**Background**
We supply machine builders, who fit our products into their own loading, welding and grinding cells. They ask for a six-axis industrial robot arm that moves parts between a table and a press or machine tool, starting and stopping all day. We sell it bare. The drive cabinet is a separate unit that exists already. We expect to make 800 arms a year.

**Goals**
- Payload 10 kg. Reach 1,587 mm from the first axis to the tool face.
- Tool loads about the last three axes: 32.8, 32.8 and 17 N m.
- Repeatability ±0.05 mm.
- Swing about the base of at least ±140°, so that one arm can serve machines on both sides. The wrist bends at least ±100°.
- Speed of at least 150°/s on the first three axes and 220°/s on the last three.
- The builder's fitter can take off the forearm with its wrist on site without rewiring it.
- The builder finds threads on the upper arm for his own hose clamps.

**Constraints**
- Mass no more than 170 kg, for the frames that builders already use.
- The base stands on a plinth 450 mm wide and 550 mm long, and is held by M16 bolts.
- Tool interface to ISO 9409-1-40-4-M6.
- The cabinet drives 220 V motors. One connector at the base carries all power and signals.
- Coolant mist and grinding dust: IP54.
- Works cost of about €6,000 without the cabinet.

## Design

**What the load asks of the joints**

I number the axes J1 to J6 from the floor. A tool load of 32.8 N m with 10 kg puts the load's centre 334 mm from J5, well beyond the flange, so I size for that as well as for a load at the flange.

I allow 19 kg for the upper arm, 15 for the elbow, 7 for the forearm and 3 for the wrist, drives included. Stretched level, J2 then holds 9.81 × (19×0.30 + 15×0.65 + 7×1.05 + 3×1.32 + 10×1.417) = about 400 N m. With the load at its furthest centre this becomes about 423. By the same levers J3 needs about 122 and 144 N m.

**Where the reach comes from**

J2 stands 170 mm ahead of J1. The upper arm is 650 long, the forearm axis lies 140 off J3, the wrist centre is 636 along it, and the hand is 116. With J3 at its upper limit of +75° and the hand turned level, these give 1,586.9 mm.

The J3 motor could sit at the shoulder and drive J3 through a parallel rod. Moving the J3 motor and reducer, 7.8 kg, would save J2 about 50 N m. But J3 turns 160°, so the rod would come within 10° of a dead centre at both ends and carry 1/sin 10° = 5.8 times its best force there. I put the drive in the elbow.

The upper arm stands on one side only. A fork round the shoulder would need a second bearing and a wider turret. The cycloidal reducers' own bearing pairs carry the arm instead.

**Reducers without play to spare**

A planetary gearbox with 3 arcmin of play would let the flange move 1,587 × 0.00087 = 1.4 mm about J1, where no weight takes up the play. J1 to J3 therefore get cycloidal reducers, and J4 to J6 lighter strain wave units.

J2 at 153 to 1 needs 423 / (153 × 0.8) = 3.5 N m from its motor. A 750 W motor gives 2.39, so I take 1,500 W with 4.77, and J1 uses the same motor. J3 has 750 W at 105 to 1. One input gear of 15 teeth suits both J2 and J3, which saves a second design.

J1 could have a solid reducer with its motor in line, which is cheaper. Its cables would then wrap round the turret through a swing of at least 280°. I pay for a hollow reducer and a centre gear, and the cables rise through a tube of 32 mm bore. Pinion, wheel and reducer make 94 to 1 and about 355 N m. The stretched arm has some 57 kg m² about J1, so the peak of 1,070 N m brings it to 190°/s in 0.18 s at best, with turret and motor left out.

**A wrist with its motors close by**

Nested shafts with bevel gears would keep the J5 and J6 motors at the elbow. That would relieve J3 of only about 10 N m, and the bevels need setting by hand. I lay the J5 motor across the forearm with a belt to its reducer, and put the J6 motor inside the wrist body.

The forearm ends in a fork, with the J5 reducer in one cheek and a floating 70 × 90 bearing in the other. The fork's root lies 88 mm behind the axis. At 115° of bend the flange comes back to 72 mm, so it passes.

J4 gives 39 N m, J5 40 and J6 18.

**Iron below the shoulder, aluminium above**

Base and turret are cast iron: their weight loads no lifting joint. The other four castings are A356. An upper arm in iron would weigh about 18 kg more, which alone brings the whole to the 170 kg limit and adds some 50 N m at J2.

All six are sand cast. Die-casting tools for the aluminium ones would have to be paid back by 800 arms a year; patterns cost far less. In return the shapes take mostly 1 to 3° of draft, 5 to 10 mm of wall, and 3 mm of stock on machined faces. The hood, elbow cap and oval covers are moulded in ABS, where notches and screw bosses come out of the tool. Brackets and most plates are laser cut.

Six M14 screws hold the upper arm to J2. At the peak of 1,029 N m each passes 1,029 / (6 × 0.048) = 3.6 kN by friction, which at 0.15 takes 24 kN of clamp. Steel plates under the heads spread the clamping force on the aluminium; its pressure and creep there have yet to be worked out.

**Stops for the drive's peak**

J1 has a steel block on the base that meets a lug on the turret at 150 mm radius: 1,070 / 0.150 = 7.1 kN. The force acts 25 mm above the block's foot, on a section 34 × 24 mm, and gives about 55 MPa in 42CrMo4, which yields at some 650 when tempered. J2 has a steel segment under six of the reducer's own screws. J3 has a dog that runs between two buffers. They meet 1,029 / 0.0945 = 10.9 kN and 412 / 0.096 = 4.3 kN, for which their parts and screws must still be calculated. Each stop is touched 2° past the working range.

**Cables and hoses**

Hollow reducers at J2 and J3 would hide the cables but cost more twice. I lead them out of the turret in a soft sleeve, through the upper arm, and round the elbow in a second sleeve. They pass J4 in a tube of 22 mm bore. At J5 the J6 leads lie in an open coil that winds like a clock spring.

The 72-pole connector sits on the side of the junction box, so that it adds nothing to the base's length. Four M6 threads on the upper arm take the builder's hose clamps.

**Keeping mist out and grease in**

Covers sit on rubber or foam, and a plate closes the base from below. O-rings and lip seals hold the grease in J1 to J3.

**Assembly and service**

The turret is built upside down with the centre gear and J1 reducer, then lowered onto the base and held by nine M10 screws from below. The J1 motor, J2 drive and upper arm follow. The elbow is built on the bench and screwed to the arm.

The forearm is also finished on the bench, wiring included. It goes on with eight M5 screws, and its three plugs pass through the J4 tube to a panel under the elbow cap. To remove it, the fitter takes off the cap, cuts one cable tie, unplugs these and undoes the eight screws. A 4 mm key in paired slots sets each axis to zero.

**Check against the brief**

- Payload: met at rest and at low speed, where J2 needs up to 423 N m and its reducer bears 572. At 15 rpm it is rated for 412, and J2 turns at up to 29 rpm, so constant fast work at full stretch cuts its 6,000 hours to 6,000 × 15/29 × (412/423)^(10/3) = about 2,800. J3 needs up to 144 N m, is rated for 167 at 15 rpm and turns at up to 37, which leaves about 4,000. The life in a real work cycle must be worked out before release, with larger reducers if it falls short, and then tested.
- Reach: met to the millimetre, at 1,586.9 mm.
- Tool loads: met at J4 and J5 up to the motors' rated 3,000 rpm, with 39 and 40 N m. J6 isn't shown: its 18 N m has only 6% in hand and assumes an efficiency of 0.7. If a measurement finds less than 17 N m, it needs a stronger motor. Lasting loads at higher speed, above 180°/s at J5 and 225°/s at J6, are to be tested.
- Repeatability: to be tested.
- Swing and bend: met, ±165° and ±115°.
- Speed: met. The slowest are J2 at 173°/s and J4 at 254°/s, with no motor above 4,600 of its 5,000 rpm.
- Forearm removal and hose threads: met, but J5 and J6 must be zeroed again afterwards, as the plugs also carry their encoders' backup supply. The key must also line up the forearm on J4, as its screw holes have play.
- Mass: met, 152 kg of 170.
- Plinth: met, 380 × 473 mm over the lid's screws, with eight holes for M16.
- Tool interface: met, with four M6 and a 6 mm pin hole on a 40 mm circle, a 50 h8 spigot and a 25 H7 recess.
- Supply and connector: met, with 220 V motors and one connector.
- IP54: to be tested.
- Cost: not costed; a costing against the €6,000 is still owed. Shared motors and input gears, sand castings and outside cables serve it.

Weak spots that stay open: J4 to J6 have no hard stops and rely on the control. Overtravel at J4 or J5 can tear the cables, so stops must be added there. After a crash at full speed the buffers and stop screws must be renewed. J1's peak also tilts the J2 bearing, and that must be confirmed against the reducer's moment rating.

The worst one: there are no lifting eyes, so the arm is craned folded, in a soft sling round the elbow, and if the sling slips, 152 kg can tip or fall. Before release the arm must get lifting eyes from which it hangs safely when folded. The four blank pads on the turret's rim won't do: they lie below the centre of gravity, and slings from them would run against the upper arm. Eyes on the elbow would hang base and turret from the brakes of J2 and J3. The folded pose, its centre of gravity, places where the slings run clear and the load on the brakes have to be worked out first. The model still lacks the eyes.

design.py (build123d, millimetres) builds the pieces and their assembly, and ends with product, the parts list, where each made piece names the folder of its shop programs. Its other words: bodies: what moves as one, the first standing still; joins: how the copies of a body hold; joints: a tree, each at 0 in the pose drawn; couples: gears, screws, belts and cables; order: each copy with the way it comes from, and how far; show: about six seconds of the product at work; stands: false if it is held, hung or bolted down; mounted: what a wall, door or bench holds; planet: wheels on a carrier; yearly: how many are made in a year; spec: the ratings, loads, sizes and flows of such a product; drives: what moves each axis; tools: tool points with their payload; unit: two parts of one bought reducer or screw; harnesses: wires and cables with their ends, holds and runs, cut to length. Part 1 of 4:

FILE: design.py
"""Six-axis industrial arm for 10 kg, with a reach of 1,587 mm."""

import math
from collections import defaultdict, namedtuple
from functools import cache

from build123d import *


def polar(radius, *angles):
    return [(radius * math.cos(math.radians(a)), radius * math.sin(math.radians(a))) for a in angles]


def circle_of(count, diameter, start=0.0):
    return polar(diameter / 2, *(start + 360 * k / count for k in range(count)))


def both_sides(*points):
    return [(x, side * y) for x, y in points for side in (1, -1)]


def facing(way, x=0.0, y=0.0, z=0.0):
    """The plane through a point that looks along +X, -Y and so on."""
    normal = [float(way[0] + "1") * (way[1] == axis) for axis in "XYZ"]
    return Plane((x, y, z), x_dir=(0, 1, 0) if way[1] == "X" else (1, 0, 0), z_dir=normal)


# Holes and seats go into the metal from a plane that looks out of it. A seat's steps are (diameter, depth, fitted).
Holes = namedtuple("Holes", "plane points d depth kind through", defaults=("drill", False))
Seat = namedtuple("Seat", "plane steps sealed", defaults=(False,))  # sealed: an O-ring enters its first step
Slot = namedtuple("Slot", "floor length depth width", defaults=(4,))  # along its floor's x axis; the length lies between its round ends
Cycloid = namedtuple("Cycloid", "od pcd bolts thread pilot flange_from flange_to case_to length output bore crank_r cranks module teeth shift pins")
StrainWave = namedtuple("StrainWave", "od pcd thread pilot input_pilot output output_pcd output_bolts output_thread generator")
Servo = namedtuple("Servo", "square flange length spigot spigot_h pcd hole shaft shaft_l key")

PITCH = {3: 0.5, 4: 0.7, 5: 0.8, 6: 1.0, 8: 1.25, 10: 1.5, 14: 2.0}
CLEARANCE = {3: 3.4, 4: 4.5, 5: 5.5, 6: 6.6, 8: 9, 10: 11, 14: 15.5}
LEAD_IN = 0.5
EDGE_BREAK = 0.3  # the mill takes this off the cut edges that a hand meets; they are drawn sharp
SEAL_LEAD, SEAL_LEAD_ANGLE = 2.5, 30  # depth and slope of the cone that squeezes an O-ring into its bore
SEAL_FLARE = SEAL_LEAD * math.tan(math.radians(SEAL_LEAD_ANGLE))
STOCK = 3  # on cast faces that are machined
DRAFT = 1.5
SLOPE = math.tan(math.radians(DRAFT))
SHELL = 3  # wall of the moulded covers
SHELL_FILLET = 3  # inside them, where walls meet; ribs and bands have half a wall
FOAM_T, FOAM_GAP, COVER_FOOT = 3, 2, 7.6  # a moulded cover stands on a foot round each screw, and its rim squeezes foam by a third
GASKET_T, GASKET_GAP = 1, 0.8  # flat rubber under the metal covers
JOURNAL_FIT, HOUSING_PLAY = 0.01, 0.02  # a bearing's inner ring is pressed on a k5 journal, and its outer ring slides in an H7 bore
# Each axis is at zero when one key of 4 mm enters the zero slots on both sides of its joint

# Axes
J2_AHEAD, J2_HEIGHT = 170, 485
UPPER_ARM, ELBOW_OFFSET, FOREARM, HAND = 650, 140, 636, 116
ARM_LEAN, FOREARM_DIP = 35.5, 34  # back from upright, down from level
ARM_SIDE = 95  # output faces of J2 and J3 from the middle plane
J1_RANGE, J2_RANGE, J3_RANGE, J5_RANGE = (-165, 165), (-95, 70), (-85, 75), (-115, 115)
OVERRUN = 2  # degrees from each end of the ranges of J1 to J3 to its stop
# The stops hold the drives' peak torque and a run-in at set-up speed; after a crash at full speed their buffers and screws are renewed

# Reducers and motors
INPUT_TEETH, INPUT_SHIFT = 15, 0.3  # one input gear suits J2 and J3
RV50 = Cycloid(222, 204, 8, 10, 182, 20, 44, 58, 68, 150, 60, 61.25, 3, 1.25, 37, 0, 52)
RV40 = Cycloid(190, 175, 16, 8, 160, 22, 46, 64, 75, 128, 28, 36, 2, 1, 57, -INPUT_SHIFT, 40)
RV20 = Cycloid(145, 135, 16, 6, 124, 20, 40, 56, 65, 100, 26, 27, 2, 1, 39, -INPUT_SHIFT, 40)
RV50_OUTPUT = polar(59, *(60 + 120 * k + a for k in range(3) for a in (-24, 0, 24)))
RV40_OUTPUT = both_sides((-29, 41), (0, 43), (29, 41))
RV20_OUTPUT = both_sides((-21, 29), (0, 32), (21, 29))
CRANK_FACE = 8
WAVE_20, WAVE_17 = StrainWave(93, 82, 5, 72, 56, 46, 32, 8, 6, 50), StrainWave(79, 71, 4, 65, 48, 40, 27, 6, 5, 43)
WAVE_FLANGE, WAVE_REACH = 8, 24  # of both sizes: the flange's thickness, and how far the output lies from its seat
SERVO_1500 = Servo(100, 10, 170, 95, 3, 115, 9, 19, 45, 6)
SERVO_750 = Servo(80, 8, 140, 70, 3, 90, 6.6, 19, 35, 6)
SERVO_400 = Servo(60, 7, 122, 50, 3, 70, 4.5, 14, 30, 5)
SERVO_200 = Servo(60, 7, 104, 50, 3, 70, 4.5, 11, 30, 4)
SERVO_100 = Servo(40, 5, 102, 30, 2.5, 46, 3.4, 8, 25, 3)

# Gears
J1_MODULE, PINION_TEETH, WHEEL_TEETH, SUN_TEETH = 2, 27, 78, 61
J1_CENTRES = J1_MODULE * (PINION_TEETH + WHEEL_TEETH) / 2
INPUT_FACE, INPUT_NECK, INPUT_FLOOR, INPUT_LENGTH, INPUT_HUB = 10, 27, 30, 60, 30
BACKLASH = 0.02  # each tooth is thinned by this share of its module
PINION_BACKLASH = 0.05  # and by this on a motor's shaft, whose place scatters with the motor's seat and spigot
CENTRE_BEARING, J5_BEARING = (50, 65, 7), (70, 90, 10)  # thin section bearings 6810 and 6814
WAVE_WASHER = (58.5, 64.5, 0.5, 2.5)  # bore, outside, sheet, working height: it takes up the end play of the centre gear

# Belt drives
BELT_PITCH, BELT_WIDTH = 3, 8
J4_BELT, J4_DRIVER, J4_DRIVEN, J4_CENTRES = 89, 34, 48, 71.69
J5_BELT, J5_DRIVER, J5_DRIVEN, J5_CENTRES = 117, 28, 28, 133.5
J4_RATIO, J5_RATIO, J6_RATIO = 50, 100, 80  # of the strain wave units

# Cable brackets. Each is a gallows that stands beside a joint and holds the harness on its axis.
BRACKET_T, BRACKET_WIDTH, BRACKET_TOE, BRACKET_HEEL, BRACKET_REACH, TIE_HEIGHT = 2, 24, 7, 13, 42, 125
BRACKET_HOLES, TIE_BAR, TIE_WINDOW = [(-6, 0), (6, 0)], 10, (12, 5)
J1_BUNDLE, J4_BUNDLE, J5_BUNDLE = 18, 10, 6


def bracket_foot(face, bundle, turn):
    """Where a bracket stands on a face whose origin lies on the joint's axis."""
    return Plane(face.location * Rot(0, 0, turn) * Pos(BRACKET_REACH, BRACKET_HEEL + bundle / 2))


# Base
FOOT, FOOT_CORNER, FOOT_LAND, FOOT_WAIST, FOOT_T = 190, 152, 108, 167, 18
BASE_TOP, BASE_DECK, BASE_WALL = 206, 20, 10
COLUMN = [(164, FOOT_T - 1), (157.5, 24, 5), (144, 81, 25), (135, 136, 25), (132.5, BASE_TOP, 2)]  # radius, height, rounding
BOX_REAR, BOX_HALF, BOX_BOTTOM, BOX_TOP, BOX_FLAT = -274, 101, 28, 192, 97
BOX_MIDDLE = (BOX_BOTTOM + BOX_TOP) / 2
STOP_X, STOP_Z, STOP_LENGTH, STOP_WIDTH, STOP_HEIGHT, STOP_PAD = -162, 199, 34, 24, 40, 10
STOP_FOOT, STOP_FOOT_T, STOP_CORNER, STOP_ROOT = (STOP_LENGTH, 84), 14, 6, 164  # the block's foot is let into a thick part of the box's roof
MARK_FROM, MARK_TO, MARK_WIDTH, MARK_HEIGHT = 118, 143, 16, 15
NAMEPLATE_X, NAMEPLATE_Z, NAMEPLATE = -205, 107, (86, 70, 1)
SOCKET_X, SOCKET_FLANGE, SOCKET_WINDOW = -232, (43, 113), (35, 86)  # heavy-duty housing, size 16B
BASE_UNDERSIDE = facing("-Z", z=BASE_TOP - BASE_DECK)
FLOOR_HOLES = Holes(facing("-Z"), both_sides((170, 140), (140, 170), (-170, 140), (-140, 170)), 17.5, FOOT_T, through=True)
FLOOR_DOWELS = Holes(facing("-Z"), both_sides((146, 146), (-146, 146)), 10, FOOT_T, "ream", True)
BASE_COVER_D, BASE_COVER_T, BASE_COVER_SUNK = 324, 2, 6  # closes the base from below
BASE_COVER_SEAT = Seat(facing("-Z"), [(BASE_COVER_D + 2, BASE_COVER_SUNK, False)])
BASE_COVER_HOLES = Holes(facing("-Z", z=BASE_COVER_SUNK), circle_of(8, BASE_COVER_D - 12, 22.5), 4, 8, "tap")
J1_OUTPUT_SEAT = Seat(facing("+Z", z=BASE_TOP + 3), [(RV50.output, 3, True), (76.4, 7, False), (46, BASE_DECK + 3, True)])
J1_OUTPUT_HOLES = Holes(facing("+Z", z=BASE_TOP), RV50_OUTPUT, CLEARANCE[10], BASE_DECK, through=True)
J1_GREASE_RISER = Holes(J1_OUTPUT_HOLES.plane, polar(RV50.crank_r, 120), 6.8, 15)  # grease enters under a crank and rises through the reducer
J1_GREASE_INLET = Holes(facing("+Y", J1_GREASE_RISER.points[0][0], 126, BASE_TOP - BASE_DECK / 2), [(0, 0)], 10, 10, "fine")
J1_INLET_WAY = Holes(J1_GREASE_INLET.plane, [(0, 0)], 6.8, 74)
BASE_BRACKET_HOLES = Holes(bracket_foot(BASE_UNDERSIDE, J1_BUNDLE, -20), BRACKET_HOLES, 5, 9, "tap")
EARTH_BAR_X = -190  # the earth bar lies on the rear of the roof's thick part, and all its screws face the lid
EARTH_BAR_HOLES = Holes(facing("-X", EARTH_BAR_X, 0, STOP_ROOT + 6), [(-33, 0), (33, 0)], 4, 9, "tap")
EARTH_BAR_SEAT = Slot(EARTH_BAR_HOLES.plane, 100, STOCK, 20)
STOP_HOLES = Holes(facing("+Z", STOP_X, 0, STOP_Z - STOP_FOOT_T), both_sides((-8, 32), (8, 32)), 8, 14, "tap")
MARK_HOLE = Holes(facing("+Z", z=BASE_TOP - MARK_HEIGHT), [(126, 0)], 4, 8, "tap")
LID_HOLES = Holes(facing("-X", BOX_REAR, 0, BOX_MIDDLE), both_sides((89, 73), (-89, 73)), 5, 12, "tap")
NAMEPLATE_HOLES = Holes(facing("-Y", NAMEPLATE_X, -BOX_FLAT, NAMEPLATE_Z), both_sides((35, 28), (-35, 28)), 3, 9, "tap", True)
SOCKET_HOLES = Holes(facing("+Y", SOCKET_X, BOX_FLAT, BOX_MIDDLE), both_sides((16, 51.5), (-16, 51.5)), 4, 9, "tap", True)

# Turret. Rows: height, rear, front, half width, half width at the front, rounding at the rear and at the front
SKIRT_R, SKIRT_BOTTOM, RIM_R, RIM_TOP, TURRET_WALL = 143, 208, 154, 271, 8
TURRET_ROWS = [(260, -146, 148, 122, 118, 135, 112), (281, -157, 149, 116, 110, 118, 100), (292, -174, 149, 114, 105, 104, 95),
               (301, -186, 150, 112, 101, 96, 90),
               (338, -187, 153, 107, 86, 95, 72), (385, -187, 180, 100, 70, 95, 45), (450, -187, 200, 92, 62, 95, 35),
               (516, -187, 200, 83, 60, 95, 35), (530, -187, 200, 81, 60, 95, 35)]
TURRET_FLOOR = [(264, -100, 147, 120, 116, 105, 110), (292, -150, 149, 114, 105, 104, 95), (312, -180, 150, 110, 96, 96, 85)]  # rows of the hollow below the rim
HOOD_SEAM, HOOD_LEDGE, SEAM_BLEND = [(-150, 338), (22, 516)], 59, 4.24  # the milled rim under the hood: its slope, its front end, the cutter's round
SHOULDER_R, SHOULDER_NEAR, SHOULDER_FAR = 112, 76, 70.5
SHOULDER_LUG_R, SHOULDER_LUGS, SHOULDER_LUG_FACES, DRAIN_ANGLE = 124, (-84, -122), (26, 21), -28
SKIRT_LUG_R, SKIRT_LUG_WIDTH = 156, 23
TURRET_BEAD = (-106, 106, 316), (32, 88.5, 452)  # from, to
RIM_PADS, RIM_PAD_TOP = both_sides((-62, 112), (58, 112)), 295  # blank: the robot is craned folded, in a soft sling round its elbow housing
J1_FLANGE = BASE_TOP + RV50.flange_to
J1_MOTOR = facing("+Z", -J1_CENTRES, 0, 330)
J1_DECK, J1_BOSS = 309, 322
J1_CASE_SEAT = Seat(facing("-Z", z=J1_FLANGE), [(RV50.pilot, 16, True), (179, 27, False)], True)  # the second step clears the crank gears
J1_CASE_HOLES = Holes(J1_CASE_SEAT.plane, circle_of(RV50.bolts, RV50.pcd, 22.5), RV50.thread, 19, "tap")
J1_CENTRE_SEAT = Seat(facing("-Z", z=298), [(CENTRE_BEARING[1] + HOUSING_PLAY, CENTRE_BEARING[2] + WAVE_WASHER[3], True), (55, 17.5, True),
                                            (44, J1_BOSS - 297, False)])
J1_MOTOR_SEAT = Seat(J1_MOTOR, [(SERVO_1500.spigot, SERVO_1500.spigot_h + 1.5, True)])  # an O-ring lies under the spigot
J1_MOTOR_HOLES = Holes(J1_MOTOR, circle_of(4, SERVO_1500.pcd, 45), 8, 17, "tap")
TURRET_BRACKET_HOLES = Holes(bracket_foot(facing("+Z", z=J1_BOSS), J1_BUNDLE, 54), BRACKET_HOLES, 5, 9, "tap")
J2_CASE_SEAT = Seat(facing("-Y", J2_AHEAD, RV40.flange_to - ARM_SIDE, J2_HEIGHT), [(RV40.pilot, 20, True), (137, 31, False)], True)
J2_CASE_TURN = 6
J2_CASE_HOLES = Holes(J2_CASE_SEAT.plane, circle_of(RV40.bolts, RV40.pcd, J2_CASE_TURN), RV40.thread, 18, "tap")
J2_MOTOR = facing("+Y", J2_AHEAD, RV40.length - 10 + INPUT_FLOOR + SERVO_1500.shaft_l - ARM_SIDE, J2_HEIGHT)
J2_MOTOR_SEAT = Seat(J2_MOTOR, [(SERVO_1500.spigot, 4, True), (47, 27, True), (36, 33, False)])
J2_MOTOR_HOLES = Holes(J2_MOTOR, circle_of(4, SERVO_1500.pcd, 45), 8, 17, "tap")
J2_BAY = 146
J2_COVER_HOLES = Holes(facing("+Y", J2_AHEAD, SHOULDER_FAR, J2_HEIGHT), circle_of(4, J2_BAY + 22, 45), 4, 10, "tap", True)
J1_GREASE_OUTLET = Holes(facing("+Y", -88, 101, 288), [(0, 0)], 10, 10, "fine")  # it sets the level, on the teeth of the centre wheel
J1_OUTLET_WAY = Holes(J1_GREASE_OUTLET.plane, [(0, 0)], 9, 78, through=True)
J1_ROOF_HOLES = Holes(facing("+Z", z=J1_DECK), both_sides((-14, 68)), 10, 8, "fine", True)  # they hold the casting on the mill, and stay plugged
J2_VENT, J2_DRAIN = (Holes(Plane((J2_AHEAD + x, -22, J2_HEIGHT + z), z_dir=(x, 0, z)), [(0, 0)], 8, 10, "tap")
                     for x, z in polar(SHOULDER_R - 2.5, 90, DRAIN_ANGLE))  # the vent is at the top of the gear chamber
J2_PORT_DEPTH, J2_PORT_SEAT = 44, 15
J1_ZERO = Slot(facing("-Z", SKIRT_R, 0, SKIRT_BOTTOM + 2), 34, 2)
# The J2 stop lies between turret and upper arm: a steel segment under six of the reducer's screws meets the milled ends of a rib on the arm.
# A buffer is keyed into each end of the segment; once it is pressed flush, the steel on both sides of it carries the load
SEGMENT_SCREWS, SEGMENT_RADII, SEGMENT_ARC, SEGMENT_T = slice(1, 7), (81, 108), 140, 22
SEGMENT_ANGLE, SEGMENT_R = J2_CASE_TURN + 3.5 * 360 / RV40.bolts, sum(SEGMENT_RADII) / 2
SHOULDER_BUFFER_T, BUFFER_NOSE, BUFFER_PROUD, BUFFER_SUNK, BUFFER_KEY = 12, 12, 2.5, 12, (18, 8)
RIB_RADII, RIB_HEIGHT, RIB_ANGLE = (82.5, 107), 16.5, SEGMENT_ANGLE + 90 - sum(J2_RANGE) / 2
RIB_ARC = 360 - (J2_RANGE[1] - J2_RANGE[0]) - SEGMENT_ARC - 2 * (OVERRUN + math.degrees(BUFFER_PROUD / SEGMENT_R))
STOP_WAY, STOP_WAY_D = J2_CASE_SEAT.plane.offset(RV40.flange_to - RV40.flange_from - 1.5), 222  # milled clear for segment and rib
J2_ZERO = Slot(facing("-Y", J2_AHEAD + SHOULDER_R - 7, STOP_WAY.origin.Y + 5, J2_HEIGHT), 18, 5)
SHOULDER_LUG_HOLES = Holes(facing("-Y", J2_AHEAD, -SHOULDER_NEAR, J2_HEIGHT), polar(SHOULDER_LUG_R, *SHOULDER_LUGS), 8, 12, "tap")

# Cable outlets
OUTLET_D, OUTLET_T, OUTLET_HUB, OUTLET_HEIGHT, OUTLET_PCD, OUTLET_PORT = 92, 5, 62, 10, 82, 56
TURRET_OUTLET = Holes(facing("-Y", 0, -114, 334), circle_of(4, OUTLET_PCD, 45), 4, 8, "tap")
OUTLET_RELIEF = [(0, -7), (40, -7, 2), (45, -26), (0, -26)]  # the turret's boss is cored out from behind, between its threads
ELBOW_OUTLET = Holes(facing("-Y", 19, -77, 159), circle_of(4, OUTLET_PCD), 4, 12, "tap", True)

# Upper arm: x from J2 to J3, y backward, z outward from the reducers' faces
ARM_SHOULDER_R, ARM_ELBOW_R, ARM_WAIST_R = 109, 81, 1300
ARM_INNER, ARM_OUTER, ARM_PARTING, ARM_WALL, ARM_FLOOR, ARM_PADS = 4, 65, 12, 8, 16, 20
ARM_GATE = 1.2  # the casting's gate is milled off to a flat this deep
ARM_SPINE = 16  # rib, bosses and cable way lie this far behind the line of the axes
ARM_DISH = (138, 522, 11)  # from, to, depth
ARM_RIB = [(-22, -13.6), (22, -13.6), (3, -0.6, 2), (-3, -0.6, 2)]  # its section, from the outer face
ARM_HUB = [(-120, -120), (34, -120), (104, -33, 6), (117, -33, 4), (117, 65, 4), (104, 65, 6), (-30, 120), (-120, 120)]  # round the J2 pocket
ARM_HOLLOW_END, ARM_CORE_TIP = 562, 6  # the hollow runs on along both sides of the hub, to round tips
ARM_POCKETS = [((0, -2), 84, (66, 14), 50), ((UPPER_ARM - 5, -1), 61, (585, 11), 42)]  # two circles each
ARM_BOSSES = Holes(facing("+Z", 0, ARM_SPINE, ARM_OUTER + 1), both_sides((162, 28), (498, 28)), 6, 14, "tap", True)
ARM_CLAMPS = (125, 533)
ARM_CLAMP_HOLES = Holes(facing("+Z", 0, ARM_SPINE, ARM_OUTER), both_sides(*((x, 30.5) for x in ARM_CLAMPS)), CLEARANCE[6], ARM_WALL, through=True)
J2_OUTPUT_SEAT = Seat(facing("-Z", z=-3), [(RV40.output, 3, True)])
J3_OUTPUT_SEAT = Seat(facing("-Z", UPPER_ARM, 0, -3), [(RV20.output, 3, True)])
J2_OUTPUT_HOLES = Holes(facing("-Z"), RV40_OUTPUT, CLEARANCE[14], ARM_PADS, through=True)
J3_OUTPUT_HOLES = Holes(facing("-Z", UPPER_ARM), RV20_OUTPUT, CLEARANCE[10], ARM_PADS, through=True)
SCREW_PADS = {0: (RV40_OUTPUT, 14, 28), UPPER_ARM: (RV20_OUTPUT, 10, 22)}  # screws, their size, width of the pad
SCREW_PLATE_T = 2
ARM_GREASE_HOLES = Holes(facing("+Z", z=ARM_PADS), [(-42, 0), (UPPER_ARM - 36, 0)], 10, ARM_PADS, "fine", True)
BUFFER_X, BUFFER_Y, BUFFER, BUFFER_SPACER, SPACER_SUNK = 614, 86, (36, 26, 15), (8.4, 16, 20), 5.5
BUFFER_SINKS = [Holes(facing(way, BUFFER_X, y, 20), [(0, 0)], BUFFER_SPACER[1] + 0.1, SPACER_SUNK, "flat")
                for way, y in (("+Y", BUFFER_Y), ("-Y", -BUFFER_Y))]
BUFFER_HOLES = [Holes(sink.plane.offset(-SPACER_SUNK), [(0, 0)], 8, 15, "tap") for sink in BUFFER_SINKS]
RIB_CROWN, RIB_CROWN_D, RIB_END_CUT = facing("-Z", *polar(SEGMENT_R, RIB_ANGLE)[0], ARM_INNER - RIB_HEIGHT), 100, 12
RIB_ENDS = [Slot(Plane(Rot(0, 0, RIB_ANGLE + side * RIB_ARC / 2) * Pos(SEGMENT_R, side * RIB_END_CUT / 2, ARM_INNER - 2) * Rot(180, 0, 0)),
                 28, RIB_HEIGHT - 2, RIB_END_CUT) for side in (1, -1)]
ARM_EARTH_HOLE = Holes(facing("+Z", z=ARM_PADS), [(54, ARM_SPINE)], 5, 10, "tap")
ARM_ZEROS = [Slot(Plane((x, y, ARM_INNER + 5), x_dir=(0, 1, 0), z_dir=(0, 0, -1)), 20, 5)
             for x, y in ((0, 6 - ARM_SHOULDER_R), (UPPER_ARM, ARM_ELBOW_R - 2))]

# Elbow housing: x along the forearm from J3, z toward the forearm's axis. Its sections fan from the cap's rim to the nose.
# Rows: lower x, z; upper x, z; near side: half width of the foot, half width, height of the crease; drop of the brow; half width of the roof;
# far side: half width, height of the crease, half width of the foot
ELBOW_NOSE, ELBOW_WALL, EAR_R, ELBOW_FAR = 148, 6, 84, 78
ELBOW_ROWS = [(-124, 64, 29, 238, 38, 74, 61, 42, 36, 76, 16, 60, 7), (-94, 47, 57, 225, 42, 74, 80, 32, 38, 76, 14, 62, 8),
              (-32, 0, 85, 217, 44, 74, 128, 32, 36, 75, 14, 62, 10),
              (50, -10, 108, 211, 42, 73, 143, 35, 33, 73, 24, 52, 13), (105, 33, 126, 206, 32, 69, 102, 38, 28, 68, 42, 34, 17),
              (127, 63, 138, 202, 27, 63, 56, 36, 26, 63, 42, 27, 22),
              (ELBOW_NOSE + STOCK, 80.5, ELBOW_NOSE + STOCK, 199.5, 24.6, 59.5, 34.9, 34.9, 24.6, 59.5, 34.9, 24.6, 24)]
ELBOW_BELLY = (0, 0, 0, 0, 6, 8, 8)  # row by row, the hollow's floor is lifted by this, so that the wall stays whole where the belly climbs
RIM_FOOT, RIM_HEAD = Vector(ELBOW_ROWS[0][0], 0, ELBOW_ROWS[0][1]), Vector(ELBOW_ROWS[0][2], 0, ELBOW_ROWS[0][3])
ELBOW_RIM = Plane(RIM_FOOT, x_dir=RIM_HEAD - RIM_FOOT, z_dir=(RIM_HEAD - RIM_FOOT).cross(Vector(0, 1, 0)))
CAP_HOLES = Holes(ELBOW_RIM, [(12, -32), (44, -56), (11, 44), (222, -28), (222, 28)], 4, 9, "tap")
CAP_ROWS = [(0, 0, 0, 0), (20, 22, 21, 3), (40, 50, 50, 8), (52, 78, 80, 15), (57, 102, 104, 27)]  # height; drawn in at the foot, the head and the sides
ELBOW_PADS = [(48, 238), (108, 219)]  # for the user's valves and clamps
# The flat cheek round the cable outlet. Its outline at its foot and at its face: y, the two ends along the rim, corners between them
ELBOW_CHEEK = [(-50, (42, 196), [(-10, 82, 40), (147, 114, 20), (146, 168, 10), (30, 212, 10)]),
               (-75, (68, 188), [(-10, 112, 40), (135, 134, 20), (131, 165, 8), (24, 205, 10)])]
ELBOW_NEAR, ELBOW_LUG_D = 66, 19
ELBOW_LUG_HOLE = Holes(facing("-Y", y=ELBOW_OUTLET.plane.origin.Y), polar(89, 159), 8, 16, "tap")
# The stop dog is let into a long lug, and each of its ends meets one of the arm's buffers
DOG_WIDTH, DOG_HEIGHT, DOG_SUNK, DOG_LUG, DOG_ANGLE = 20, 44, 5, 29, 90 - sum(J3_RANGE) / 2
DOG_SEAT = Slot(Plane(ELBOW_LUG_HOLE.plane.location * Rot(0, 0, DOG_ANGLE - 90) * Pos(0, 94, -DOG_SUNK)), 42.5, DOG_SUNK, DOG_WIDTH + 0.1)
DOG_THREADS = Holes(DOG_SEAT.floor, [(-DOG_SEAT.length / 2, 0), (DOG_SEAT.length / 2, 0)], 8, 20, "tap")
J3_ZERO = Slot(facing("-Y", 5 - EAR_R, 5 - ELBOW_NEAR), 14, 5)
J4_ZERO = Slot(facing("+Y", ELBOW_NOSE - 4, 57.5, ELBOW_OFFSET), 16, 7)
J3_CASE_SEAT = Seat(facing("-Y", y=RV20.flange_to - ARM_SIDE), [(RV20.pilot, 17, True)], True)
J3_CASE_HOLES = Holes(J3_CASE_SEAT.plane, circle_of(RV20.bolts, RV20.pcd, 11.25), RV20.thread, 12, "tap")
J3_MOTOR = facing("+Y", y=RV20.length - 10 + INPUT_FLOOR + SERVO_750.shaft_l - ARM_SIDE)
J3_MOTOR_SEAT = Seat(J3_MOTOR, [(SERVO_750.spigot, 4, True), (47, 17, True), (36, 23, False)])
J3_MOTOR_HOLES = Holes(J3_MOTOR, circle_of(4, SERVO_750.pcd, 45), 6, 14, "tap")
J3_GREASE_OUTLET = Holes(facing("+X", EAR_R - 2.5, -32), [(0, 0)], 10, 10, "fine")
J3_GREASE_WAY = Holes(J3_GREASE_OUTLET.plane, [(0, 0)], 9, 30, through=True)
J3_BAY = 126
J3_COVER_HOLES = Holes(facing("+Y", y=ELBOW_FAR), circle_of(4, J3_BAY + 22, 45), 4, 12, "tap", True)
J4_FLANGE, J4_OUTPUT, J4_BULKHEAD, J4_PCD = 132, 153, 116, 102
J4_SEAT = Seat(facing("+X", ELBOW_NOSE, 0, ELBOW_OFFSET), [(111, ELBOW_NOSE - J4_FLANGE, False), (90, ELBOW_NOSE - J4_BULKHEAD, True)])
J4_CASE_HOLES = Holes(facing("+X", J4_FLANGE, 0, ELBOW_OFFSET), circle_of(12, J4_PCD), 4, 8, "tap")
J4_POST_HOLES = Holes(J4_CASE_HOLES.plane, polar(J4_PCD / 2, 15, 75, 165, 225), 5, J4_FLANGE - J4_BULKHEAD, "tap", True)
J4_POST, J4_PLATE_T, J4_MOTOR_ANGLE = 45, 5, -64

# Forearm: x from J3 along its axis. Rows: x, half width, half height, rounding across and upward
COLLAR_FROM, FOREARM_ROOT, COLLAR_D, ROOT_T, FOREARM_WALL = 149, 165, 118, 11, 5
FORK_OUTER, FORK_INNER, FORK_ROOT, FORK_R = 70, 50, 548, 60
FOREARM_ROWS = [(FOREARM_ROOT - STOCK, 59, 59, 59, 59), (177, 58, 58, 58, 58), (204, 49, 49, 49, 49), (266, 45.5, 45.5, 45.5, 45.5), (340, 47, 45, 46, 44),
                (380, 57, 47, 44, 39),
                (412, 71, 52, 34, 24), (445, 73, 57, 18, 11), (500, 73, FORK_R, 5, 3), (FOREARM, 73, FORK_R, 5, 3)]
FOREARM_RIB = [(186, 47, 4), (215, 52, 6), (290, 51.5, 6.5), (360, 51.5, 5), (385, 50, 4)]  # x, reach, half thickness
FLARE_X, FLARE_WALL = FOREARM_ROWS[5][0], 9  # the flanks are thicker here, so that the hollow widens no sooner than the outside
ROOT_SEAT = Seat(facing("-X", FOREARM_ROOT), [(84, 5, True)])
ROOT_HOLES = Holes(ROOT_SEAT.plane, circle_of(8, 104, 22.5), CLEARANCE[5], ROOT_T, through=True)
SCALLOP, SCALLOP_CORNER = (14, 14.5, 5.5), 3  # round each screw head: length, width, floor below the screw's axis
FLUTE_D, FLUTE_END = 10, 240  # from each scallop a flute runs out along the neck, so that screw and key come in straight
J5_MOTOR_X = FOREARM - J5_CENTRES
BELT_FLOOR, J5_FLANGE = 61, 58
WINDOWS = [(facing("-Y", 485, -FORK_OUTER), (106, 66)), (facing("+Y", 502, FORK_OUTER), (72, 65))]  # for the plugs and for the motor
RECESSES = [(facing("+Y", 500, FORK_OUTER), (78, 88)), (facing("+Y", 452, FORK_OUTER), (44, 42))]  # for motor plate and tensioner
CHEEK_POCKETS, CHEEK_POCKET = [facing(way, 566, y) for way, y in (("-Y", -FORK_OUTER), ("+Y", FORK_OUTER))], ((38, 92), 9, 14)  # they save weight
TIE_BRIDGE = (398, -7, 28)
J5_SEAT = Seat(facing("+Y", FOREARM, FORK_OUTER), [(WAVE_20.od + 1, FORK_OUTER - J5_FLANGE, False), (WAVE_20.pilot, FORK_OUTER - FORK_INNER, True)])
J5_CASE_HOLES = Holes(facing("+Y", FOREARM, J5_FLANGE), circle_of(8, WAVE_20.pcd, 22.5), WAVE_20.thread, J5_FLANGE - FORK_INNER, "tap", True)
J5_IDLE_SEAT = Seat(facing("-Y", FOREARM, -FORK_OUTER),
                    [(J5_BEARING[1] + HOUSING_PLAY, FORK_OUTER - FORK_INNER, True)])  # the bearing floats; the reducer locates the wrist
FOREARM_ZEROS = [Slot(facing("+Y", FOREARM_ROOT + 7, J4_ZERO.floor.origin.Y), 22, 2),
                 Slot(Plane((FOREARM, FORK_INNER + 1, 50), x_dir=(0, 1, 0), z_dir=(0, 0, 1)), 10, FORK_R - 49)]
J5_PLATE_HOLES = Holes(facing("+Y", J5_MOTOR_X, BELT_FLOOR), both_sides((-22, 38), (22, 38)), 4, 11, "tap", True)
WIRE_CLIP_HOLES = Holes(facing("-Y", y=-FORK_OUTER), [(478, -39), (532, -39)], 4, 9, "tap")
TENSIONER_HOLES = Holes(facing("+Y", 451, BELT_FLOOR), both_sides((0, 13)), 4, 10, "tap", True)

# Oval covers, about the J5 axis. Rows: height, rear end, radius of the front end, half height and rounding of the rear corner, start of the taper
OVAL_ROWS = [(0, -229, 58.5, 48, 42, -135), (5, -228.5, 58.2, 47.7, 42, -135), (27, -205, 45, 23, 27, -122)]
OVAL_SCREWS = both_sides((-195, 41), (-122, 51.5), (-28, 52)) + [(52.5, 0)]
OVAL_HOLES = [Holes(facing(way, FOREARM, y), OVAL_SCREWS, 4, 8, "tap") for way, y in (("-Y", -FORK_OUTER), ("+Y", FORK_OUTER))]

# Turret hood. Rows: height, rear, front, half width
HOOD_ROWS = [(330, -188, 62, 107), (395, -174, 60, 94), (473, -172, 58, 82), (519, -153, 56.5, 68), (524, -147, 55, 62)]
HOOD_BAND = [(350, -126, 41, 96), (400, -125, 40, 95), (523, -12, 36, 79)]
HOOD_RIBS, HOOD_RIB = (-86, -70, -54, -38, -22), (12, 84, 3)
HOOD_HOLES = [Holes(facing("+Z", z=HOOD_SEAM[0][1]), both_sides((-168, 51)), 4, 9, "tap"),
              Holes(facing("+Z", z=HOOD_SEAM[1][1]), both_sides((42, 36)), 4, 9, "tap", True)]

# Wrist: x from the wrist centre to the flange, y along J5
DRUM_R, DRUM_HALF, NOSE_D, NOSE_END, ADAPTER_T = 54, 48, 80, 56, 10
J5_OUTPUT, J5_WEB, J5_HEAD_SEAT = J5_FLANGE - WAVE_REACH, 7, 44
J5_OUTPUT_SEAT = Seat(facing("+Y", y=DRUM_HALF), [(WAVE_20.pilot + 3, DRUM_HALF - J5_OUTPUT - 2, False), (WAVE_20.output, DRUM_HALF - J5_OUTPUT, True)])
J5_OUTPUT_HOLES = Holes(facing("+Y", y=J5_OUTPUT), circle_of(WAVE_20.output_bolts, WAVE_20.output_pcd, 180 / WAVE_20.output_bolts),
                        CLEARANCE[WAVE_20.output_thread], J5_WEB, through=True)
RING_SEAT = Seat(facing("-Y", y=-DRUM_HALF), [(75, 2, True), (49, 14, False)])  # finger and thumb reach the J6 plugs through it
RING_HOLES = Holes(facing("-Y", y=2 - DRUM_HALF), circle_of(4, 56.5, 45), 3, 9, "tap", True)
J5_ZERO = Slot(Plane((0, DRUM_HALF - 3, FOREARM_ZEROS[1].floor.origin.Z), x_dir=(0, 1, 0), z_dir=(0, 0, 1)), 14, 5)
J6_SEAT = Seat(facing("+X", NOSE_END), [(62, 22, True)])
J6_CASE_HOLES = Holes(J6_SEAT.plane, circle_of(8, WAVE_17.pcd, 22.5), WAVE_17.thread, 8.5, "tap")
FLANGE_D, FLANGE_T = 57, 9.5
FLANGE_PCD, FLANGE_SPIGOT, FLANGE_RECESS = 40, (49.98, 6), (25, 6.5)  # ISO 9409-1-40-4-M6: spigot 50 h8 and recess 25 H7, with their lengths


def rounded(corners, at=Plane.XY):
    """A closed outline through corners (x, y, before, after), each rounded over these lengths of its two sides."""
    points = [Vector(c[0], c[1]) for c in corners]
    before, after = [c[2] if len(c) > 2 else 0 for c in corners], [c[-1] if len(c) > 2 else 0 for c in corners]
    sides = []
    for k, start in enumerate(points):
        n = (k + 1) % len(points)
        run = points[n] - start
        share = min(1, 0.96 * run.length / max(after[k] + before[n], 1e-9))
        sides.append((start + run.normalized() * after[k] * share, points[n] - run.normalized() * before[n] * share))
    edges = []
    for k, (start, end) in enumerate(sides):
        if before[k]:
            turn = (points[k] - sides[k - 1][1]).get_angle(start - points[k])
            edges.append(Edge.make_bezier(sides[k - 1][1], points[k], start, weights=[1, math.cos(math.radians(turn / 2)), 1]))
        edges.append(Edge.make_line(start, end))
    return at * Wire(edges)


def mirrored(corners):
    """The corners of one side, followed by those of the other."""
    return corners + [(c[0], -c[1], *c[:1:-1]) for c in corners[::-1] if c[1]]


def flowing(rows, count):
    """Rows at even steps, on curves that pass through the given ones without overshooting them."""
    steps = [math.dist(a[:4], b[:4]) for a, b in zip(rows, rows[1:])]
    rates = [[(v - u) / h for u, v in zip(a, b)] for a, b, h in zip(rows, rows[1:], steps)]
    slopes = [rates[0], *([2 * p * q / (p + q) if p * q > 0 else 0 for p, q in zip(a, b)] for a, b in zip(rates, rates[1:])), rates[-1]]
    out = []
    for i in range(count):
        s, k = i * sum(steps) / (count - 1), 0
        while k < len(steps) - 1 and s > steps[k]:
            s, k = s - steps[k], k + 1
        t, h = s / steps[k], steps[k]
        out.append([(1 + 2 * t) * (1 - t) ** 2 * a + t * (1 - t) ** 2 * h * p + t * t * (3 - 2 * t) * b + t * t * (t - 1) * h * q
                    for a, b, p, q in zip(rows[k], rows[k + 1], slopes[k], slopes[k + 1])])
    return out


def turned(profile, at=Plane.XY):
    """A solid of revolution about the plane's normal, through corners (radius, height, rounding)."""
    return at * Solid.revolve(Face(rounded(profile, Plane.XZ)), 360, Axis.Z)


def boss(at, diameter, depth, draft=DRAFT, edge=2):
    """A drafted round boss that ends in this plane."""
    return turned([(0, 0), (diameter / 2, 0, edge), (diameter / 2 + depth * math.tan(math.radians(draft)), -depth), (0, -depth)], at)


def block(at, size, radius, depth):
    """A block with round corners that goes in from this plane."""
    with BuildSketch(at, mode=Mode.PRIVATE) as outline:
        RectangleRounded(*size, radius)
    return Solid.extrude(outline.sketch.face(), -at.z_dir * depth)


def beside(plane, x, y, lift=0.0):
    return Plane(plane.from_local_coords((x, y, lift)), x_dir=plane.x_dir, z_dir=plane.z_dir)


def spots(holes, lift=0.0):
    """A plane on the axis of each hole."""
    return [beside(holes.plane, x, y, lift) for x, y in holes.points]


def thread_pitch(holes):
    return 1.0 if holes.kind == "fine" else PITCH[holes.d]


def drill(*patterns):
    """Cuts holes from the part that is being built. The drill runs three pitches past a blind thread, and leaves its point in a blind hole."""
    tools = []
    for holes in patterns:
        r, end = holes.d / 2, -holes.depth - 0.5 * holes.through
        profile = [(0, 0.5), (r, 0.5), (r, end), (0, end)]
        if holes.kind in ("tap", "fine") and not holes.through:
            pitch = thread_pitch(holes)
            profile[3:] = [(r - pitch / 2, end), (r - pitch / 2, end - 3 * pitch), (0, end - 3 * pitch - 0.36 * (r - pitch / 2))]
        if holes.kind in ("drill", "ream") and not holes.through:
            profile[3] = (0, end - 0.36 * r)
        tools += [turned(profile, at) for at in spots(holes)]
    add(tools, mode=Mode.SUBTRACT)


def bore(*seats):
    """Cuts stepped seats from the part that is being built; a fitted step has a lead-in."""
    for seat in seats:
        profile, top = [(0, 0.5), (seat.steps[0][0] / 2 + LEAD_IN * seat.steps[0][2], 0.5)], 0
        for diameter, depth, fitted in seat.steps:
            r = diameter / 2
            profile += [(r + LEAD_IN, -top), (r, -top - LEAD_IN), (r, -depth)] if fitted else [(r, -top), (r, -depth)]
            top = depth
        if seat.sealed:
            r = seat.steps[0][0] / 2
            profile[1:4] = [(r + SEAL_FLARE, 0.5), (r + SEAL_FLARE, 0), (r, -SEAL_LEAD)]
        add(turned(profile + [(0, -top)], seat.plane), mode=Mode.SUBTRACT)


def spot_face(planes, diameter, height):
    """Clears the metal above each plane, within a circle."""
    add([Solid.make_cylinder(diameter / 2, height, at) for at in planes], mode=Mode.SUBTRACT)


def slot_outline(slot, margin=0.0):
    with BuildSketch(slot.floor, mode=Mode.PRIVATE) as outline:
        SlotCenterToCenter(slot.length, slot.width + 2 * margin)
    return outline.sketch.face()


def mill_slots(*slots):
    add([Solid.extrude(slot_outline(slot), slot.floor.z_dir * (slot.depth + 0.5)) for slot in slots], mode=Mode.SUBTRACT)


def sector(radii, start, arc, corner=0.0):
    """The face between two radii and two angles."""
    inner, outer = (polar(r, start, start + arc / 2, start + arc) for r in radii)
    face = Face(Wire([Edge.make_line(inner[0], outer[0]), Edge.make_three_point_arc(*outer), Edge.make_line(outer[2], inner[2]),
                      Edge.make_three_point_arc(*inner[::-1])]))
    return face.fillet_2d(corner, face.vertices()) if corner else face


# Castings. Each has a skin (the outside as cast), a room (what its core leaves hollow) and its machining.


def box_outline(z, inset=0.0):
    half = BOX_HALF - inset - (z - BOX_BOTTOM) * 0.02
    return rounded(mirrored([(BOX_REAR - 2 * STOCK + 0.2 + (z - BOX_BOTTOM) * 0.02, half), (-40, half)]), Plane.XY.offset(z))


@cache
def base_skin():
    with BuildPart() as skin:
        with BuildSketch(Plane.XY.offset(-STOCK)):
            with BuildLine():
                for turn in range(0, 360, 90):
                    a, b, c, d, e, f = (Vector(p).rotate(Axis.Z, turn)
                                        for p in [(FOOT, -FOOT_LAND), (FOOT_WAIST, 0), (FOOT, FOOT_LAND), (FOOT, FOOT_CORNER), (FOOT_CORNER, FOOT),
                                                  (FOOT_LAND, FOOT)])
                    ThreePointArc(a, b, c)
                    Polyline(c, d, e, f)
            make_face()
            fillet(vertices(), 10)
        extrude(amount=FOOT_T + STOCK, taper=2)
        fillet(skin.edges().group_by(Axis.Z)[-1], 2)
        add(turned([(0, FOOT_T - 1), *COLUMN, (86, BASE_TOP, 2), (83, BASE_TOP + 3 + STOCK), (0, BASE_TOP + 3 + STOCK)]))
        add(Solid.make_loft([box_outline(BOX_BOTTOM), box_outline(BOX_TOP - 4), box_outline(BOX_TOP - 1, 1), box_outline(BOX_TOP, 4)], ruled=True))
        with BuildSketch(facing("+Z", STOP_X + 14, 0, BOX_TOP - 1)):  # pad of the stop block
            RectangleRounded(STOP_LENGTH + 38, STOP_FOOT[1] + 16, 8)
        extrude(amount=STOP_Z - BOX_TOP, taper=3)
    return skin.part


@cache
def base_room():
    roof = BASE_TOP - BASE_DECK
    with BuildPart() as room:
        wall = [(r - BASE_WALL, z, *more) for r, z, *more in COLUMN[2:-1]]
        add(turned([(0, -10), (150, -10), (146, 24, 10), *wall, (120, roof + 1, 8), (101, roof + 1, 2), (98, roof - STOCK), (20, roof - STOCK),
                    (20, BASE_TOP + 10), (0, BASE_TOP + 10)]))
        add(block(LID_HOLES.plane.offset(10), (2 * BOX_FLAT - 16, BOX_TOP - BOX_BOTTOM - 18), 22, 215))
        rear, front = EARTH_BAR_X - STOCK, STOP_X + STOP_LENGTH / 2 + 5
        add(block(facing("-Z", (rear + front) / 2, 0, STOP_ROOT), (front - rear, STOP_FOOT[1] + 16), 10, 25), mode=Mode.SUBTRACT)
    return room.part


def make_base():
    with BuildPart() as base:
        add(base_skin())
        add(base_room(), mode=Mode.SUBTRACT)
        split(bisect_by=Plane.XY)
        split(bisect_by=LID_HOLES.plane, keep=Keep.BOTTOM)
        spot_face([J1_OUTPUT_SEAT.plane], 180, 5)
        spot_face([BASE_UNDERSIDE], 204, 5)
        spot_face([J1_GREASE_INLET.plane], 16, 8)
        add(block(STOP_HOLES.plane.offset(STOP_FOOT_T), [size + 0.1 for size in STOP_FOOT], STOP_CORNER, STOP_FOOT_T), mode=Mode.SUBTRACT)
        add(block(facing("+Z", MARK_FROM + 16, 0, BASE_TOP + 1), (40, MARK_WIDTH + 0.1), 4, MARK_HEIGHT + 1), mode=Mode.SUBTRACT)
        add(block(NAMEPLATE_HOLES.plane.offset(6), (NAMEPLATE[0] + 2, NAMEPLATE[1] + 2), 5, 6), mode=Mode.SUBTRACT)
        add(block(SOCKET_HOLES.plane.offset(6), (SOCKET_FLANGE[0] + 4, SOCKET_FLANGE[1] + 4), 5, 6), mode=Mode.SUBTRACT)
        add(block(SOCKET_HOLES.plane, SOCKET_WINDOW, 5, 10), mode=Mode.SUBTRACT)
        mill_slots(EARTH_BAR_SEAT)
        bore(J1_OUTPUT_SEAT, BASE_COVER_SEAT)
        drill(FLOOR_HOLES, FLOOR_DOWELS, BASE_COVER_HOLES, J1_OUTPUT_HOLES, BASE_BRACKET_HOLES, EARTH_BAR_HOLES, STOP_HOLES, MARK_HOLE, LID_HOLES,
              NAMEPLATE_HOLES, SOCKET_HOLES, J1_GREASE_INLET, J1_GREASE_RISER)
        drill(J1_INLET_WAY)
    return base.part


def turret_section(z, rear, front, half, front_half, rear_round, front_round, wall=0.0):
    rear, front, half, front_half = rear + 1.5 * wall, front - 1.2 * wall, half - wall, front_half - wall
    return rounded(mirrored([(rear, 0), (rear + SLOPE * half, half, half, rear_round - wall), (30, half, 50, 20),
                             (front - SLOPE * front_half, front_half, front_round - wall, front_round - wall), (front, 0)]), Plane.XY.offset(z))


def above_seam(lift=0.0, reach=300):
    """All that lies over the rim between turret and hood."""
    (x0, z0), (x1, z1) = HOOD_SEAM
    outline = [(-reach, z0 + lift), (x0 - 0.4 * lift, z0 + lift, SEAM_BLEND), (x1 - 0.4 * lift, z1 + lift), (reach, z1 + lift), (reach, 700),
               (-reach, 700)]
    return Solid.extrude(Face(rounded(outline, Plane.XZ.offset(reach))), (0, 2 * reach, 0))


def on_shoulder(way, y):
    return facing(way, J2_AHEAD, y, J2_HEIGHT)


@cache
def turret_skin():
    with BuildPart() as skin:
        add(Solid.make_loft([turret_section(*row) for row in flowing(TURRET_ROWS, 26)]))
        add(above_seam(STOCK), mode=Mode.SUBTRACT)
        add(turned([(0, SKIRT_BOTTOM - STOCK), (SKIRT_R, SKIRT_BOTTOM - STOCK), (SKIRT_R, 246, 2), (RIM_R, 251, 2), (RIM_R, RIM_TOP, 2),
                    (100, RIM_TOP + 5), (0, RIM_TOP + 5)]))
        add(turned([(0, -SHOULDER_NEAR), (SHOULDER_R - 2, -SHOULDER_NEAR, 4), (SHOULDER_R, 0), (SHOULDER_R - 3, SHOULDER_FAR + STOCK, 6),
                    (0, SHOULDER_FAR + STOCK)], on_shoulder("+Y", 0)))
        for at in spots(SHOULDER_LUG_HOLES, 2):  # lugs for stops with which the user may narrow the range of J2
            add(boss(at, 24, SHOULDER_NEAR + 2, 3))
        for (x, y), sunk in zip(polar(SHOULDER_R + 2, *SHOULDER_LUGS, -92), (2, 2, 14)):  # their webs
            add(boss(beside(SHOULDER_LUG_HOLES.plane, x, y, -sunk), 22, SHOULDER_NEAR - sunk, 3))
        add(boss(TURRET_OUTLET.plane.offset(2), OUTLET_D + 3, 30, 8))
        with BuildSketch(facing("+X", SKIRT_R - 6, 0, 230)):  # lug that meets the stop block
            Polygon(*mirrored([(-SKIRT_LUG_WIDTH / 2, 20.5), (0, 21.5), (SKIRT_LUG_WIDTH / 2, 20.5)]), align=None)
        extrude(amount=SKIRT_LUG_R - SKIRT_R + 6, dir=(1, 0, 0))
        for side in (1, -1):  # a bead on each flank
            start, end = (Vector(x, side * y, z) for x, y, z in TURRET_BEAD)
            length = (end - start).length
            add(turned([(0, -8), (5.5, 10), (5.5, length - 10), (0, length + 8)],
                       Plane(start, x_dir=(end - start).cross(Vector(0, side, 0)), z_dir=end - start)))
        for x, y in RIM_PADS:  # cast pads on the rim
            add(Solid.make_loft([rounded(mirrored([(-20, 15), (15, 13, 12)]),
                                         Plane((x, y, z), x_dir=(0, y, -tilt * abs(y)), z_dir=(0, tilt * y, abs(y))))
                                 for z, tilt in ((RIM_TOP - 5, 0), (RIM_PAD_TOP, SLOPE))]))
    return skin.part

@cache
def turret_room():
    with BuildPart() as room:
        add(Solid.make_loft([turret_section(*row, TURRET_WALL) for row in flowing(TURRET_FLOOR + TURRET_ROWS[4:], 18)]))
        add(turned(OUTLET_RELIEF, TURRET_OUTLET.plane))
        # roof of the J1 gear chamber, its grease way, and the ledge under the hood
        add(turned([(0, 250), (114, 250), (112, 279, 4), (98, 279, 3), (94, J1_DECK, 8), (0, J1_DECK)]), mode=Mode.SUBTRACT)
        add(Solid.make_cylinder(11, 120, J1_GREASE_OUTLET.plane.offset(-100)), mode=Mode.SUBTRACT)
        add(block(facing("+Z", 178, 0, 560), (300, 300), 1, 560 - HOOD_SEAM[1][1] + 9), mode=Mode.SUBTRACT)
        # bay of the J2 motor, and the wall that carries the J2 reducer
        add(Solid.make_cylinder(SHOULDER_R - 6, 50, on_shoulder("+Y", SHOULDER_FAR - 9)), mode=Mode.SUBTRACT)
        add(turned([(0, -10), (SHOULDER_R - 9, -10), (SHOULDER_R - 11, SHOULDER_FAR - 9, 10), (J2_BAY / 2, SHOULDER_FAR - 9),
                    (J2_BAY / 2, SHOULDER_FAR + STOCK - 0.5),
                    (95, SHOULDER_FAR + STOCK - 0.5), (96, 100), (0, 100)], on_shoulder("+Y", 0)))
        add(turned([(0, -110), (SHOULDER_R + 8, -110), (SHOULDER_R + 7, -65, 4), (SHOULDER_R - 4, -60, 3), (SHOULDER_R - 5, -20, 8), (77, -20, 4),
                    (75, -5, 6), (0, -5)], on_shoulder("+Y", 0)), mode=Mode.SUBTRACT)
        # pads of the two motors and bosses behind the threads
        add(block(J2_MOTOR.offset(STOCK), (SERVO_1500.square + 2,) * 2, 12, 60), mode=Mode.SUBTRACT)
        add(block(J1_MOTOR.offset(STOCK), (SERVO_1500.square + 2,) * 2, 12, 75), mode=Mode.SUBTRACT)
        add([boss(port.plane, 20, 45, 0, 0) for port in (J2_VENT, J2_DRAIN)], mode=Mode.SUBTRACT)
        add(boss(facing("+Z", 7, 4, J1_BOSS), 112, 17), mode=Mode.SUBTRACT)
        add([boss(at.offset(20), 14, 60) for at in spots(HOOD_HOLES[0])], mode=Mode.SUBTRACT)
        add([boss(at.offset(-22).reverse(), 32, 40) for at in spots(SHOULDER_LUG_HOLES)[1:]], mode=Mode.SUBTRACT)
        add([boss(at.offset(-13).reverse(), 9, 9, 5) for at in spots(TURRET_OUTLET)], mode=Mode.SUBTRACT)
        add(Solid.make_cylinder(OUTLET_PORT / 2, 40, TURRET_OUTLET.plane.offset(-32)))
        # gear chambers of J1 and J2
        add(turned([(0, SKIRT_BOTTOM - 6), (SKIRT_R - 10, SKIRT_BOTTOM - 6), (SKIRT_R - 11, J1_FLANGE + 4, 5), (118, J1_FLANGE + 4, 3),
                    (114, J1_FLANGE - STOCK), (88, J1_FLANGE - STOCK),
                    (86, 301, 4), (44, 301, 3), (41, 298 - STOCK), (19, 298 - STOCK), (19, 330), (0, 330)]))
        add(turned([(0, -59), (33, -59, 4), (35, 8), (0, 8)], J1_MOTOR))
        seat = J2_CASE_SEAT.plane.origin.Y
        add(turned([(0, -105), (100, -105), (99, seat - STOCK, 2), (77, seat - STOCK), (77, -28, 3), (67, -28), (66, -14, 3), (38, -14, 4),
                    (34, J2_MOTOR.origin.Y - 32, 4), (0, J2_MOTOR.origin.Y - 32)], on_shoulder("+Y", 0)))
    return room.part


def make_turret():
    with BuildPart() as turret:
        add(turret_skin())
        add(turret_room(), mode=Mode.SUBTRACT)
        split(bisect_by=Plane.XY.offset(SKIRT_BOTTOM))
        spot_face([J1_CASE_SEAT.plane], 236, 5)
        spot_face([J1_CENTRE_SEAT.plane], 90, 5)
        spot_face([J1_MOTOR, J2_MOTOR], 137, STOCK + 1)
        spot_face([J2_CASE_SEAT.plane], RV40.od + 4, 5)
        spot_face([J2_COVER_HOLES.plane], J2_BAY + 38, 5)
        spot_face([TURRET_OUTLET.plane], OUTLET_D + 8, 5)
        for at, diameter in zip(spots(SHOULDER_LUG_HOLES), SHOULDER_LUG_FACES):
            spot_face([at], diameter, 15)
        spot_face([J1_GREASE_OUTLET.plane], 16, 15)
        spot_face([J2_VENT.plane, J2_DRAIN.plane], J2_PORT_SEAT, 5)
        spot_face([STOP_WAY], STOP_WAY_D, 20)
        add(above_seam() & Solid.make_box(300, 300, 600, Plane((HOOD_LEDGE - 300, -150, 0))), mode=Mode.SUBTRACT)
        mill_slots(J1_ZERO, J2_ZERO)
        bore(J1_CASE_SEAT, J1_CENTRE_SEAT, J1_MOTOR_SEAT, J2_CASE_SEAT, J2_MOTOR_SEAT)
        drill(J1_CASE_HOLES, J1_MOTOR_HOLES, TURRET_BRACKET_HOLES, J2_CASE_HOLES, J2_MOTOR_HOLES, J2_COVER_HOLES, SHOULDER_LUG_HOLES, TURRET_OUTLET,
              *HOOD_HOLES, J1_GREASE_OUTLET, J1_ROOF_HOLES, J2_VENT, J2_DRAIN)
        drill(J1_OUTLET_WAY, *(Holes(port.plane, [(0, 0)], 6.8, J2_PORT_DEPTH) for port in (J2_VENT, J2_DRAIN)))
    return turret.part


def egg(first, r1, second, r2, waist=None):
    """The outline round two circles; with a waist, one side is hollowed at that radius."""
    a, b = Vector(first), Vector(second)
    span, along = (b - a).length, (b - a).normalized()
    left = along.rotate(Axis.Z, math.degrees(math.acos((r1 - r2) / span)))
    right_a = right_b = along.rotate(Axis.Z, -math.degrees(math.acos((r1 - r2) / span)))
    side = Edge.make_line(a + right_a * r1, b + right_b * r2)
    if waist:
        right_a = along.rotate(Axis.Z, -math.degrees(math.acos(((r1 + waist) ** 2 + span**2 - (r2 + waist) ** 2) / (2 * (r1 + waist) * span))))
        centre = a + right_a * (r1 + waist)
        right_b = (centre - b).normalized()
        side = Edge.make_three_point_arc(a + right_a * r1, centre - (right_a + right_b).normalized() * waist, b + right_b * r2)
    return Face(Wire([side, Edge.make_three_point_arc(b + right_b * r2, b + along * r2, b + left * r2), Edge.make_line(b + left * r2, a + left * r1),
                      Edge.make_three_point_arc(a + left * r1, a - along * r1, a + right_a * r1)]))


def arm_outline(inset=0.0):
    return egg((0, 0), ARM_SHOULDER_R - inset, (UPPER_ARM, 0), ARM_ELBOW_R - inset, ARM_WAIST_R + inset)


def arm_dish(sink=0.0):
    start, end, depth = ARM_DISH
    radius = ((end - start) ** 2 / 4 + depth**2) / (2 * depth)
    return Solid.make_cylinder(radius, 300, facing("+Y", (start + end) / 2, -150, ARM_OUTER - depth - sink + radius))


def arm_rib(sink=0.0):
    """The rib runs out at both ends of the dish."""
    start, end, _ = ARM_DISH
    return Solid.extrude(Face(rounded(ARM_RIB, facing("+X", start, ARM_SPINE, ARM_OUTER - sink))), (end - start, 0, 0))


def arm_core_outline():
    with BuildSketch(mode=Mode.PRIVATE) as core:
        add(arm_outline(ARM_WALL + 3))
        add(Face(rounded(ARM_HUB)), mode=Mode.SUBTRACT)
        split(bisect_by=facing("-X", ARM_HOLLOW_END))
        corners = core.vertices().sort_by(Axis.X)
        fillet([*corners[:2], *corners[-2:]], ARM_CORE_TIP)
    return core.sketch


def pad_outline(points, width):
    with BuildSketch(mode=Mode.PRIVATE) as pad:
        SlotArc(Edge.make_three_point_arc(*points[::2]), width)
    return pad.sketch


@cache
def upper_arm_skin():
    with BuildPart() as skin:
        outline = Plane.XY.offset(ARM_PARTING) * arm_outline()
        extrude(outline, ARM_OUTER - ARM_PARTING, taper=3)
        extrude(outline, ARM_INNER - ARM_PARTING, taper=3)
        fillet(skin.edges().group_by(Axis.Z)[0], 5)
        add(arm_dish(), mode=Mode.SUBTRACT)
        fillet([e for e in skin.edges() if e.bounding_box().min.Z > 40 and e.bounding_box().size.X > 5], 8)
        add(arm_rib())
        # bosses for the user's clamps and for the reducers, and the pads of the buffers
        add([boss(at, 27, 8, 15, 1) for at in spots(ARM_BOSSES)])
        add([boss(seat.plane.offset(2), seat.steps[0][0] + 14, 10, 10) for seat in (J2_OUTPUT_SEAT, J3_OUTPUT_SEAT)])
        for side in (1, -1):
            root, top = side * (BUFFER_Y - 20), side * (BUFFER_Y + STOCK)
            add(Solid.make_loft([rounded([(k - 19, root), (19 - k, root), (17 - k, top - side * k, 2), (k - 17, top - side * k, 2)],
                                         facing("+Z", BUFFER_X, 0, z))
                                 for z, k in ((6, 0.5), (ARM_PARTING, 0), (35, 1))], ruled=True))
        arc = RIB_ARC + 2 * math.degrees(STOCK / SEGMENT_R)  # rib of the J2 stop
        add(Solid.make_loft([Plane.XY.offset(z) * sector((RIB_RADII[0] + k, RIB_RADII[1] - k), RIB_ANGLE - arc / 2 + k, arc - 2 * k, 1.5).outer_wire()
                             for z, k in ((ARM_INNER + 4, 0), (ARM_INNER - RIB_HEIGHT - 2, 0.6))], ruled=True))
    return skin.part


@cache
def upper_arm_room():
    roof = ARM_OUTER - ARM_WALL
    with BuildPart() as room:
        extrude(Plane.XY.offset(roof) * arm_core_outline(), roof - ARM_INNER - ARM_WALL - 0.5, dir=(0, 0, -1))
        add(arm_dish(ARM_WALL), mode=Mode.SUBTRACT)
        add(arm_rib(ARM_WALL + 1))  # the rib is hollow, so that the roof keeps one thickness
        for x in (ARM_CLAMPS[0] - 10, ARM_CLAMPS[1] + 12):  # mouths of the cable way
            add(block(facing("+X", x + 45, ARM_SPINE, (roof + ARM_FLOOR - 1) / 2), (CLAMP_HALF[0] + 9, roof - ARM_FLOOR + 1), 3, 90))
        for first, r1, second, r2 in ARM_POCKETS:
            add(Solid.make_loft([Plane.XY.offset(z) * egg(first, r1 - k, second, r2 - k).outer_wire()
                                 for z, k in ((ARM_FLOOR, 7), (ARM_FLOOR + 1.2, 4.2), (ARM_FLOOR + 4.5, 3), (ARM_OUTER + 6, -0.4))], ruled=True))
        for x, (points, _, width) in SCREW_PADS.items():
            outline = pad_outline(points, width)
            with BuildSketch(facing("+Z", x, 0, ARM_FLOOR - 1)):
                add([outline, outline.rotate(Axis.Z, 180)])
            extrude(amount=ARM_PADS - ARM_FLOOR + 3, taper=5, mode=Mode.SUBTRACT)
        add([boss(at, 16, 8, 5, 0) for at in spots(ARM_GREASE_HOLES, 2) + spots(ARM_EARTH_HOLE, 2)], mode=Mode.SUBTRACT)
        add(boss(facing("+Z", z=ARM_FLOOR + 2), 26, 3, 10, 1), mode=Mode.SUBTRACT)
    return room.part


def make_upper_arm():
    with BuildPart() as arm:
        add(upper_arm_skin())
        add(upper_arm_room(), mode=Mode.SUBTRACT)
        for seat in (J2_OUTPUT_SEAT, J3_OUTPUT_SEAT):
            spot_face([seat.plane], seat.steps[0][0] + 20, 3)
        split(bisect_by=facing("+X", ARM_GATE - ARM_SHOULDER_R))
        spot_face([facing("+Z", z=ARM_PADS)], 134, 4)
        spot_face([facing("+Z", UPPER_ARM, 0, ARM_PADS)], 99, 4)
        spot_face([holes.plane for holes in BUFFER_SINKS], 54, 5)
        spot_face([RIB_CROWN], RIB_CROWN_D, 3)
        mill_slots(*ARM_ZEROS, *RIB_ENDS)
        bore(J2_OUTPUT_SEAT, J3_OUTPUT_SEAT)
        drill(J2_OUTPUT_HOLES, J3_OUTPUT_HOLES, ARM_BOSSES, ARM_CLAMP_HOLES, ARM_GREASE_HOLES, ARM_EARTH_HOLE, *BUFFER_SINKS)
        drill(*BUFFER_HOLES)
    return arm.part
